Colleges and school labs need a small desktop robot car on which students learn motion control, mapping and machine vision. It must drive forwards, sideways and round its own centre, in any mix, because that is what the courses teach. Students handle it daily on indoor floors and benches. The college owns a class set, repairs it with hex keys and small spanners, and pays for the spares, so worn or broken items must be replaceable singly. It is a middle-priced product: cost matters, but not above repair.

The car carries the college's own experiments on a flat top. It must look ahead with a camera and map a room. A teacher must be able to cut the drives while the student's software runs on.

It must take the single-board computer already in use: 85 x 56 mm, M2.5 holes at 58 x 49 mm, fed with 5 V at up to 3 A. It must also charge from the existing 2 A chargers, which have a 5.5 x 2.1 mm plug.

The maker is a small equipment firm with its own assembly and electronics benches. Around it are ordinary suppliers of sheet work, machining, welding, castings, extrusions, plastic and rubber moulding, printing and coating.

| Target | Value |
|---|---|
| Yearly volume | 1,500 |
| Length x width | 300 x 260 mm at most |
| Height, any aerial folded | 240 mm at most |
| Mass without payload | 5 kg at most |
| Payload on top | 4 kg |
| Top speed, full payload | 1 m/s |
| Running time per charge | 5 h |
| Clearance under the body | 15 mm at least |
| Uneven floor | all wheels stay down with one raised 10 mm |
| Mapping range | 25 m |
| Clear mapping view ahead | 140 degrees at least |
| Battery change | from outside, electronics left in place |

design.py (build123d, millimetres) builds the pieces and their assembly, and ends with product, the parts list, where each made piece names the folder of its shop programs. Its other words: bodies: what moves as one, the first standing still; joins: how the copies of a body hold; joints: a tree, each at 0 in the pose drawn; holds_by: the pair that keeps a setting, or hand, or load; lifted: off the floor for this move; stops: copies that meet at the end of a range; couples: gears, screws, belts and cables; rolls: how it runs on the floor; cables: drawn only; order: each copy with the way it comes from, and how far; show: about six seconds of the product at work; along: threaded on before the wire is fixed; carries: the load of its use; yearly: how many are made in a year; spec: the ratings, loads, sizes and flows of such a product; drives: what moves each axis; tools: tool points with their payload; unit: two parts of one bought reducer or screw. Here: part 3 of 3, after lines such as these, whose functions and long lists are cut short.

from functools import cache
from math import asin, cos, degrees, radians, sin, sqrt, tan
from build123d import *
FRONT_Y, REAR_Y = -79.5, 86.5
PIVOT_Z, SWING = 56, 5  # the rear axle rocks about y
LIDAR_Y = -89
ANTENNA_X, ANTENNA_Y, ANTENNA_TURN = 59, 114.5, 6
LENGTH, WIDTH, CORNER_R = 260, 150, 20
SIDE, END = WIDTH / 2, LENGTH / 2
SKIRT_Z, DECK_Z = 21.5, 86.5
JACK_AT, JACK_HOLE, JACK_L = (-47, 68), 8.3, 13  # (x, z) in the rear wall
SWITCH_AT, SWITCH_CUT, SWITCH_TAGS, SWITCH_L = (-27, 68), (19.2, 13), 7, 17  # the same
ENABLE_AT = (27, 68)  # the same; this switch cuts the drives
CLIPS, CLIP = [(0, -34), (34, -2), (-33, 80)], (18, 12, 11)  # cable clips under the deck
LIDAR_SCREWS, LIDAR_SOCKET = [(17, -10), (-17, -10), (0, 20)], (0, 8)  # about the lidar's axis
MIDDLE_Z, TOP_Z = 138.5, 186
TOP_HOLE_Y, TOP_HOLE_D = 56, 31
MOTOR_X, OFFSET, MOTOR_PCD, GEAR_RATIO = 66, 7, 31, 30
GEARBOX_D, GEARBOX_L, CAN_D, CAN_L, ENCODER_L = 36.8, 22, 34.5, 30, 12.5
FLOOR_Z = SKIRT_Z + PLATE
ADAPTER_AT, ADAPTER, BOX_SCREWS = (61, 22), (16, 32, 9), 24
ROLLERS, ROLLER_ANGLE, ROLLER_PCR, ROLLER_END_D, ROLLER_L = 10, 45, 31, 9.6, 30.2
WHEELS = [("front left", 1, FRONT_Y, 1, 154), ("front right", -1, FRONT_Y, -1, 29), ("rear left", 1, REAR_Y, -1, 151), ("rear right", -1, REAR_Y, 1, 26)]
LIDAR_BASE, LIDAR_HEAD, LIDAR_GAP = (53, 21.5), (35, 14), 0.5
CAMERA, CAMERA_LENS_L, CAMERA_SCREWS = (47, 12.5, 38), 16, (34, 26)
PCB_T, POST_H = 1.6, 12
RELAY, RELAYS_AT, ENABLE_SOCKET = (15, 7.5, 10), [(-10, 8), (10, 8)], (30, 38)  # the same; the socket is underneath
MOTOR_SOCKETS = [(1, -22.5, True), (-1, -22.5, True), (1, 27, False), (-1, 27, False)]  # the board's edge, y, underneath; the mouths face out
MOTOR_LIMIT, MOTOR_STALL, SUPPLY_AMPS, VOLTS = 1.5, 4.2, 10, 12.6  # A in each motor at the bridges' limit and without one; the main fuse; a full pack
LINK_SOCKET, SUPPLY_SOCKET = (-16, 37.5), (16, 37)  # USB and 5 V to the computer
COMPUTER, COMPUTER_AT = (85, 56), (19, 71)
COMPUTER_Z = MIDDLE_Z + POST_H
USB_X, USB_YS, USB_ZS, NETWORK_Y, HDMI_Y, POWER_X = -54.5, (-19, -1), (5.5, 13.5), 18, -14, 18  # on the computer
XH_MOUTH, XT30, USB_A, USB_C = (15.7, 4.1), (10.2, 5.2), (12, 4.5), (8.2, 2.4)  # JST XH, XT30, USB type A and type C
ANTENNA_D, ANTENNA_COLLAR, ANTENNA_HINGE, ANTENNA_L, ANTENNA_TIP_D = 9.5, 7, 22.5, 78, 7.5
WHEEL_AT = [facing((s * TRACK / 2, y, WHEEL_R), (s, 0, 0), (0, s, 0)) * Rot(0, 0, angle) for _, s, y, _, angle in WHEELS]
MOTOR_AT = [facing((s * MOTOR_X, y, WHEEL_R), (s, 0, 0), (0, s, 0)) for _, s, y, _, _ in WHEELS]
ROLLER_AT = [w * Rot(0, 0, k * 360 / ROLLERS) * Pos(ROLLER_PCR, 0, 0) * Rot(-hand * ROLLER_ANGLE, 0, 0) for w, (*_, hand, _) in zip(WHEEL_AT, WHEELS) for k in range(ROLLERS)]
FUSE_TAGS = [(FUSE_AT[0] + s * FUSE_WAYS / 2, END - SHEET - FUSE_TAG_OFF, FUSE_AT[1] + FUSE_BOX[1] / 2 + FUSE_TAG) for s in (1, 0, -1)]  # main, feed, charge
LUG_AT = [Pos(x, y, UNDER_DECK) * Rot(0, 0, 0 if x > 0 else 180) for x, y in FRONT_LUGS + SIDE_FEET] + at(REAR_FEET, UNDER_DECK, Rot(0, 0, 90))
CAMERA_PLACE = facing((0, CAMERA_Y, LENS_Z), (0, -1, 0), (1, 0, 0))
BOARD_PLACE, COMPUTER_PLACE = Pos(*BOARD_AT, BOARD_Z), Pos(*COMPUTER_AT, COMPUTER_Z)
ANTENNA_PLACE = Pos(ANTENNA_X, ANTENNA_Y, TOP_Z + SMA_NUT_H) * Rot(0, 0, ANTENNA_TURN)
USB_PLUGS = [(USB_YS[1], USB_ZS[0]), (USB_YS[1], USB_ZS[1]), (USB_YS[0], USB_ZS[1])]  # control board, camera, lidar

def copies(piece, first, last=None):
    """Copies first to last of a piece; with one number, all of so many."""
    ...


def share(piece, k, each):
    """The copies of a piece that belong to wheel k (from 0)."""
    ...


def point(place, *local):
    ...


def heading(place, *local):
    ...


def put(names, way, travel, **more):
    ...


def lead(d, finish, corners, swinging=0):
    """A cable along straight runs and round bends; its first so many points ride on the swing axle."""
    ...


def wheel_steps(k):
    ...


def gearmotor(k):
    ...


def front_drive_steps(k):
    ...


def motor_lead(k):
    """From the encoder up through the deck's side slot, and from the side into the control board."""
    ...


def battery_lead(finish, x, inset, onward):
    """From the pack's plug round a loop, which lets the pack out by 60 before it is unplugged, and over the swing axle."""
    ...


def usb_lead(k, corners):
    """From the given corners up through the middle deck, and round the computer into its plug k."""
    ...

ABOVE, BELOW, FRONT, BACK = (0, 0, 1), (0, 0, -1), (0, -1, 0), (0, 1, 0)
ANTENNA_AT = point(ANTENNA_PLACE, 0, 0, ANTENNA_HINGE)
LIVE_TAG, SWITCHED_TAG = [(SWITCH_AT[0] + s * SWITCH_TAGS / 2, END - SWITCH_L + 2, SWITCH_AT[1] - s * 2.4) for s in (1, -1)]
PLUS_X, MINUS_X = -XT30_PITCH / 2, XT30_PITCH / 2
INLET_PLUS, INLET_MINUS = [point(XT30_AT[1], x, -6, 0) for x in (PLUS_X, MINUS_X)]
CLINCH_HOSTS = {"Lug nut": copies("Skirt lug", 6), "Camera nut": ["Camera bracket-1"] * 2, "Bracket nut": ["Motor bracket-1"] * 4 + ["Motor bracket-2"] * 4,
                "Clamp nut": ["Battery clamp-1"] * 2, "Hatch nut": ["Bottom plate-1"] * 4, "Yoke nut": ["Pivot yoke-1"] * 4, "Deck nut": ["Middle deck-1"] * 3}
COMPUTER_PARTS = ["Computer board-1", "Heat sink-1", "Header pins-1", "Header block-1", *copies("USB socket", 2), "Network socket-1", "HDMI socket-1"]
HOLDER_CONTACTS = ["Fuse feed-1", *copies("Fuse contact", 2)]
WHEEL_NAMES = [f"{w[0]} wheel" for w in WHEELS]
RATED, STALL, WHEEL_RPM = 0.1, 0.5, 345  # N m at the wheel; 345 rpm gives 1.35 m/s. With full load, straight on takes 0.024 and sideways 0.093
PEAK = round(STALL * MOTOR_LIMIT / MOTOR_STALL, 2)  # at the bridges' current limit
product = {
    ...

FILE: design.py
    "joins": [
        *[[c, "Skirt-1", "weld"] for c in copies("Skirt lug", 6) + copies("Vent mesh", 2)],  # TIG tacks from inside, before coating
        *[[c, "Middle deck-1", "weld"] for c in copies("Band foot", 2)],  # TIG in a jig, dressed before coating
        *[[c, f"Wheel spacer-{k + 1}", "press"] for k in range(4) for c in share("Spring pin", k, 2)],
        *[[c, "Main deck-1", "glue"] for c in copies("Cable clip", 3)],
        *[[c, "Skirt-1", "glue"] for c in ("Nose scoop-1", "Left trim-1", "Right trim-1", *copies("Lens arc", 2))],  # acrylic transfer tape
        *[[f"{name}-{n + 1}", host, "press"] for name, hosts in CLINCH_HOSTS.items() for n, host in enumerate(hosts)],
        *[[c, "Pivot yoke-1", "press"] for c in copies("Pivot bush", 2)], *[[c, "Swing carrier-1", "press"] for c in copies("Pivot nut", 2)],
        *[[f"Roller-{r}", f"Roller sleeve-{r}", "overmould"] for r in range(1, 4 * ROLLERS + 1)],
        *[[f"Motor plug-{n}", f"Encoder board-{n}", "press"] for n in (1, 2, 3, 4)], *[[f"Motor plug-{n + 4}", f"Motor socket-{n}", "press"] for n in (1, 2, 3, 4)],
        *[[f"USB plug-{k + 1}", f"USB socket-{USB_YS.index(y) + 1}", "press"] for k, (y, _) in enumerate(USB_PLUGS)],
        *[[c, "Computer board-1", "solder"] for c in ("Header pins-1", *copies("USB socket", 2), "Network socket-1", "HDMI socket-1")], ["Header block-1", "Header pins-1", "press"],
        ["Power plug-1", "Computer board-1", "press"], ["Main switch-1", "Skirt-1", "snap"], ["Enable switch-1", "Skirt-1", "snap"],
        ["Battery plug-1", "Battery-1", "press"], ["Battery plug-2", "Power socket-1", "press"], *[[c, "Fuse holder-1", "press"] for c in HOLDER_CONTACTS],
        *[[fuse, c, "press"] for n, fuse in enumerate(("Fuse-1", "Charge fuse-1"), 1) for c in ("Fuse feed-1", f"Fuse contact-{n}")],
        *[["Charge diode-1", c, "solder"] for c in ("Fuse contact-2", "Charge socket-1")],
        ["Battery pad-1", "Battery clamp-1", "glue"], *[[c, "Control board-1", "solder"] for c in ("Display-1", "Power socket-1", *copies("Motor socket", 4), *copies("Brake relay", 2))],
    ],
    "joints": [
        {"name": "swing", "type": "hinge", "on": "frame", "moves": "swing axle", "at": [0, REAR_Y, PIVOT_Z], "axis": [0, 1, 0], "range": [-SWING, SWING],
         "lifted": True},  # in use it follows an uneven floor
        *[{"name": name, "type": "hinge", "on": "frame" if k < 2 else "swing axle", "moves": name, "at": point(WHEEL_AT[k], 0, 0, 0), "axis": [1, 0, 0]} for k, name in enumerate(WHEEL_NAMES)],
        *[{"name": f"{w[0]} rotor", "type": "hinge", "on": "frame" if k < 2 else "swing axle", "moves": f"{w[0]} rotor", "at": point(MOTOR_AT[k], 0, OFFSET, -GEARBOX_L), "axis": [1, 0, 0]}
          for k, w in enumerate(WHEELS)],
        *[{"name": f"roller {r + 1}", "type": "hinge", "on": WHEEL_NAMES[r // ROLLERS], "moves": f"roller {r + 1}", "at": point(p, 0, 0, 0), "axis": heading(p, 0, 0, 1)} for r, p in enumerate(ROLLER_AT)],
        {"name": "lidar", "type": "hinge", "on": "frame", "moves": "lidar head", "at": [0, LIDAR_Y, DECK_Z + LIDAR_BASE[1]], "axis": [0, 0, 1]},
        {"name": "antenna swivel", "type": "hinge", "on": "frame", "moves": "antenna stem", "at": point(ANTENNA_PLACE, 0, 0, ANTENNA_COLLAR), "axis": [0, 0, 1], "holds_by": ["Antenna collar-1", "Antenna stem-1"]},
        {"name": "antenna fold", "type": "hinge", "on": "antenna stem", "moves": "antenna rod", "at": ANTENNA_AT, "axis": heading(ANTENNA_PLACE, -1, 0, 0), "range": [0, 90],
         "holds_by": ["Antenna stem-1", "Antenna rod-1"]},
    ],
    "stops": [{"joint": "swing", "at": a, "between": ["Swing carrier-1", "Pivot yoke-1"]} for a in (-SWING, SWING)],
    "couples": [{"follows": f"{w[0]} rotor", "drive": WHEEL_NAMES[k], "ratio": GEAR_RATIO, "between": [f"Motor rotor-{k + 1}", f"Motor shaft-{k + 1}"], "unit": True} for k, w in enumerate(WHEELS)],
    "drives": [*[{"joint": name, "by": [f"Motor case-{k + 1}", f"Motor shaft-{k + 1}"], "rated": RATED, "peak": PEAK, "speed": 6 * WHEEL_RPM, "brake": False} for k, name in enumerate(WHEEL_NAMES)],
               {"joint": "lidar", "by": ["Lidar base-1", "Lidar head-1"], "rated": 0.002, "peak": 0.005, "speed": 12 * 360, "brake": False}],  # its torque is an estimate
    "rolls": {"along": [0, -1, 0], "wheels": [[name, *share("Roller", k, ROLLERS)] for k, name in enumerate(WHEEL_NAMES)]},
    "tools": [{"on": "Top deck-1", "at": [0, TOP_HOLE_Y - 30, TOP_Z], "payload_kg": 4}],
    "carries": [{"on": ["Top deck-1"], "newtons": 40}],
    # Supply rails
    #   12.6 V: battery (15 A protection), 10 A fuse, main switch, XT30 at the control board, by 1.5 mm2. 8.6 A at most: motors 4 x 1.5, converter 1.5, terminal for extras 1.1 behind its own resettable fuse.
    #   Motor rail: 12.6 V 6 A behind a MOSFET that only the enable switch turns on. Off, it cuts the drives whatever the firmware does, and the computer runs on.
    #   The enable switch also feeds the coils of two relays. Dropped out, each parts two motors from their bridges and shorts them.
    #   Charging, 2 A: socket, ideal-diode module, 3 A fuse, battery, by 0.75 mm2. The diode keeps the pack off the socket's pin and blocks a reversed charger.
    #   5 V 3 A: step-down converter on the control board, by the power lead to the computer; its USB ports feed camera (0.12 A), lidar and adapter (0.2 A).
    #   3.3 V 0.2 A: regulator on the control board, for microcontroller, inertial sensor, display, CAN and the four encoders.
    # Each motor has a DRV8870 bridge (3.6 A) that limits it to 1.5 A, and each encoder a timer input, both through that motor's six-wire lead. The microcontroller reads each shunt, and drops a motor after 1 s at the limit.
    # Lidar: serial lead to its adapter, then USB. Camera and control board: USB to the computer. Antenna: coaxial lead from the computer.
    # The supply's harness lies in the skirt's rear wall, with its tags soldered and sleeved, and ends in two XT30 plugs.
    "cables": [
        battery_lead("red rubber", PLUS_X, 0, [(*FUSE_TAGS[1][:2], 78), FUSE_TAGS[1]]),
        lead(2.4, "red rubber", [FUSE_TAGS[0], LIVE_TAG]),
        lead(2, "black rubber", [(ENABLE_AT[0] + SWITCH_TAGS / 2, END - SWITCH_L + 2, ENABLE_AT[1] + 2.4), (29.5, 109, 78.5), (29.5, 85, 78.5), point(BOARD_PLACE, *ENABLE_SOCKET, 0)]),
        lead(2.4, "red rubber", [SWITCHED_TAG, (SWITCHED_TAG[0], 111, INLET_PLUS[2]), (INLET_PLUS[0], 111, INLET_PLUS[2]), INLET_PLUS]),
        battery_lead("black rubber", MINUS_X, 4, [(CLIPS[2][0], 114, 77), (CLIPS[2][0], 115, 100), (INLET_MINUS[0], 115, INLET_MINUS[2]), INLET_MINUS]),
        lead(2, "black rubber", [(JACK_AT[0], END - JACK_L + 2, JACK_AT[1] + 3.25), (-43, 113, 82), (-43, 113, 104), (INLET_MINUS[0], 113, 104),
                                 (INLET_MINUS[0], INLET_MINUS[1] + 13, INLET_MINUS[2] + XT30[1] / 2)]),
        *[motor_lead(k) for k in range(4)],
        lead(2.5, "black rubber", [(LIDAR_SOCKET[0], LIDAR_Y + LIDAR_SOCKET[1], DECK_Z - 3),
                                   (0, LIDAR_Y + LIDAR_SOCKET[1], 72), (0, -52, 70), (ADAPTER_AT[0], -48, 50), (ADAPTER_AT[0], -20, FLOOR_Z + 5), (ADAPTER_AT[0], ADAPTER_AT[1] - ADAPTER[1] / 2, FLOOR_Z + 5)]),
        usb_lead(0, [point(BOARD_PLACE, *LINK_SOCKET, PCB_T + 6), point(BOARD_PLACE, *LINK_SOCKET, PCB_T + 14)]),
        usb_lead(2, [(ADAPTER_AT[0], ADAPTER_AT[1] + ADAPTER[1] / 2, FLOOR_Z + 5), (ADAPTER_AT[0], 52, FLOOR_Z + 5), (41, 50, 80.5), (41, 87, 80.5), (41, 88, 106)]),
        usb_lead(1, [point(CAMERA_PLACE, 20, 12, -CAMERA[1] - 3), (20, -60, 76.5), (34, -30, 80.5), (34, 87, 80.5), (35, 88, 108)]),
        lead(3, "black rubber", [point(BOARD_PLACE, *SUPPLY_SOCKET, PCB_T + 7), point(BOARD_PLACE, *SUPPLY_SOCKET, PCB_T + 14), (COMPUTER_AT[0] + POWER_X, 106, 127),
                                 (COMPUTER_AT[0] + POWER_X, 106, COMPUTER_Z + PCB_T - 1.55)]),
        lead(1.2, "black rubber", [point(COMPUTER_PLACE, -14, 25, PCB_T), point(COMPUTER_PLACE, -14, 25, PCB_T + 5), (6, 111, COMPUTER_Z + 6.6), (14, 114.5, 181.5), (ANTENNA_X - 2.5, ANTENNA_Y, 181.5)]),
    ],
    "order": [
        {"put": ["Skirt-1"]},
        *[put(f"Vent mesh-{n + 1}", (-s, 0, 0), 10) for n, s in enumerate((1, -1))],
        *[step for n, p in enumerate(LUG_AT, 1) for step in ({"group": f"lug {n}", "steps": [{"put": [f"Skirt lug-{n}"]}, put(f"Lug nut-{n}", BELOW, 5)]}, put(f"@lug {n}", heading(p, -1, 0, 0), 10))],
        put("Nose scoop-1", BACK, 10), put(copies("Lens arc", 2), FRONT, 5), put("Left trim-1", (1, -1, 0), 10), put("Right trim-1", (-1, -1, 0), 10),
        put("Charge socket-1", BACK, 15), put("Socket nut-1", FRONT, 15), put("Main switch-1", BACK, 20), put("Enable switch-1", BACK, 20),
        put(["Fuse holder-1", *HOLDER_CONTACTS], FRONT, 10), put(copies("Box screw", 3, 4), BACK, 8), put("Charge diode-1", FRONT, 10),
        {"group": "deck", "steps": [
            {"put": ["Main deck-1"]}, put(["Lidar base-1", "Lidar head-1"], ABOVE, 10), put(copies("Lidar screw", 3), BELOW, 8),
            put(copies("Board post", 4), ABOVE, 10), put(copies("Board screw", 4), BELOW, 8), put(copies("Chassis post", 3, 4), BELOW, 10), put(copies("Post screw", 3, 4), ABOVE, 10),
            put(["Lower grommet-1", *copies("Slot grommet", 3)], ABOVE, 6), put(copies("Cable clip", 3), BELOW, 5)]},
        put("@deck", ABOVE, 70), put(copies("Deck screw", 2), ABOVE, 8),
        {"group": "camera", "steps": [{"put": ["Camera bracket-1"]}, put(copies("Camera nut", 2), BELOW, 5), put(["Camera-1", "Camera lens-1"], BACK, 20), put(copies("Camera screw", 4), FRONT, 8)]},
        {"put": ["@camera"], "path": [[0, 0, -0.3], [0, 9, 0], [0, 0, -70]]}, put(copies("Deck screw", 3, 4), ABOVE, 8),
        {"group": "rear axle", "steps": [
            {"group": "yoke", "steps": [{"put": ["Pivot yoke-1"]}, put(copies("Yoke nut", 4), BELOW, 5), put("Pivot bush-1", BACK, 5), put("Pivot bush-2", FRONT, 5)]},
            {"group": "carrier", "steps": [{"put": ["Swing carrier-1"]}, put("Pivot nut-1", BACK, 5), put("Pivot nut-2", FRONT, 5)]},
            {"group": "front pin", "steps": [{"put": ["Pivot pin-1"]}, put("Pivot washer-1", BACK, 12)]},
            {"put": ["@yoke"]}, put("@carrier", BELOW, 30), put("@front pin", FRONT, 15), put("Pivot pin-2", BACK, 15),
            *[step for k in (2, 3) for step in ({"group": f"motor {k + 1}", "steps": [{"put": gearmotor(k)}, put(f"Motor plug-{k + 1}", ABOVE, 8)]},
                                                put(f"@motor {k + 1}", BELOW, 40), put(share("Motor screw", k, 4), (WHEELS[k][1], 0, 0), 8))],
            *wheel_steps(2), *wheel_steps(3)]},
        put("@rear axle", BELOW, 70), put(copies("Deck screw", 5, 8), ABOVE, 8),
        {"group": "front axle", "steps": [
            {"put": ["Bottom plate-1"]}, put(copies("Hatch nut", 4), ABOVE, 5), put(copies("Chassis post", 2), ABOVE, 10), put(copies("Post screw", 5, 6), BELOW, 10),
            *front_drive_steps(0), *front_drive_steps(1), put(copies("Motor plug", 2), ABOVE, 8),
            put("Lidar adapter-1", ABOVE, 10), put(copies("Box screw", 2), BELOW, 8),
            {"group": "clamp", "steps": [{"put": ["Battery clamp-1"]}, put(copies("Clamp nut", 2), ABOVE, 5), put("Battery pad-1", BELOW, 50)]},
            put("@clamp", ABOVE, 50), put(copies("Floor screw", 9, 10), BELOW, 8), *wheel_steps(0), *wheel_steps(1)]},
        put("@front axle", BELOW, 70), put(copies("Post screw", 7, 8), BELOW, 10),
        {"group": "controller", "steps": [{"put": ["Control board-1"]}, put(["Display-1", *copies("Motor socket", 3, 4), *copies("Brake relay", 2)], ABOVE, 10), put(["Power socket-1", *copies("Motor socket", 2)], BELOW, 5)]},
        put("@controller", ABOVE, 20), put(copies("Cover post", 4), ABOVE, 8), put("Board cover-1", ABOVE, 12), put(copies("Board screw", 5, 8), ABOVE, 8),
        *[put(f"Motor plug-{k + 5}", (side, 0, 0), 8) for k, (side, _, _) in enumerate(MOTOR_SOCKETS)], put("Battery plug-2", BACK, 8),
        {"group": "computer", "steps": [{"put": COMPUTER_PARTS}, put(copies("Computer post", 4), BELOW, 8)]},
        {"group": "middle deck", "steps": [{"put": ["Middle deck-1"]}, put(copies("Band foot", 2), BACK, 10), put(copies("Deck nut", 3), BELOW, 5),
                                           put("Upper grommet-1", ABOVE, 6), put("@computer", ABOVE, 10), put(copies("Computer screw", 4), BELOW, 8)]},
        put("@middle deck", ABOVE, 50), put(copies("Leg screw", 4), ABOVE, 62), put(copies("Post screw", 2), ABOVE, 10),
        put(copies("USB plug", 3), (-1, 0, 0), 12), put("Power plug-1", BACK, 8),
        {"group": "top deck", "steps": [{"put": ["Top deck-1"]}, put("SMA bulkhead-1", BELOW, 12), put("SMA nut-1", ABOVE, 12)]},
        put("@top deck", ABOVE, 40), put(copies("Top screw", 3), ABOVE, 54), put(["Antenna collar-1", "Antenna stem-1", "Antenna rod-1"], ABOVE, 10),
        {"group": "battery", "steps": [{"put": ["Battery-1"]}, put("Battery plug-1", BACK, 8)]},
        put("@battery", BELOW, 50), put("Battery hatch-1", BELOW, 10), put(copies("Hatch screw", 4), BELOW, 8), put(["Fuse-1", "Charge fuse-1"], BELOW, 20),
    ],
    "show": [
        {"move": {"antenna fold": 90, "lidar": 540}, "seconds": 1},
        {"move": {"roll": 300, "lidar": 1800}, "seconds": 2},
        {"move": {"swing": SWING, "lidar": 2160}, "seconds": 0.4},
        {"move": {"swing": -SWING, "lidar": 2520}, "seconds": 0.6},
        {"move": {"swing": 0, "lidar": 2880}, "seconds": 0.4},
        {"move": {"roll": 0, "lidar": 3960}, "seconds": 2},
    ],
    "spec": {"size": [232, LENGTH, None], "grams": 4500, "volts": VOLTS, "watts": 20, "run_hours": 5},
}
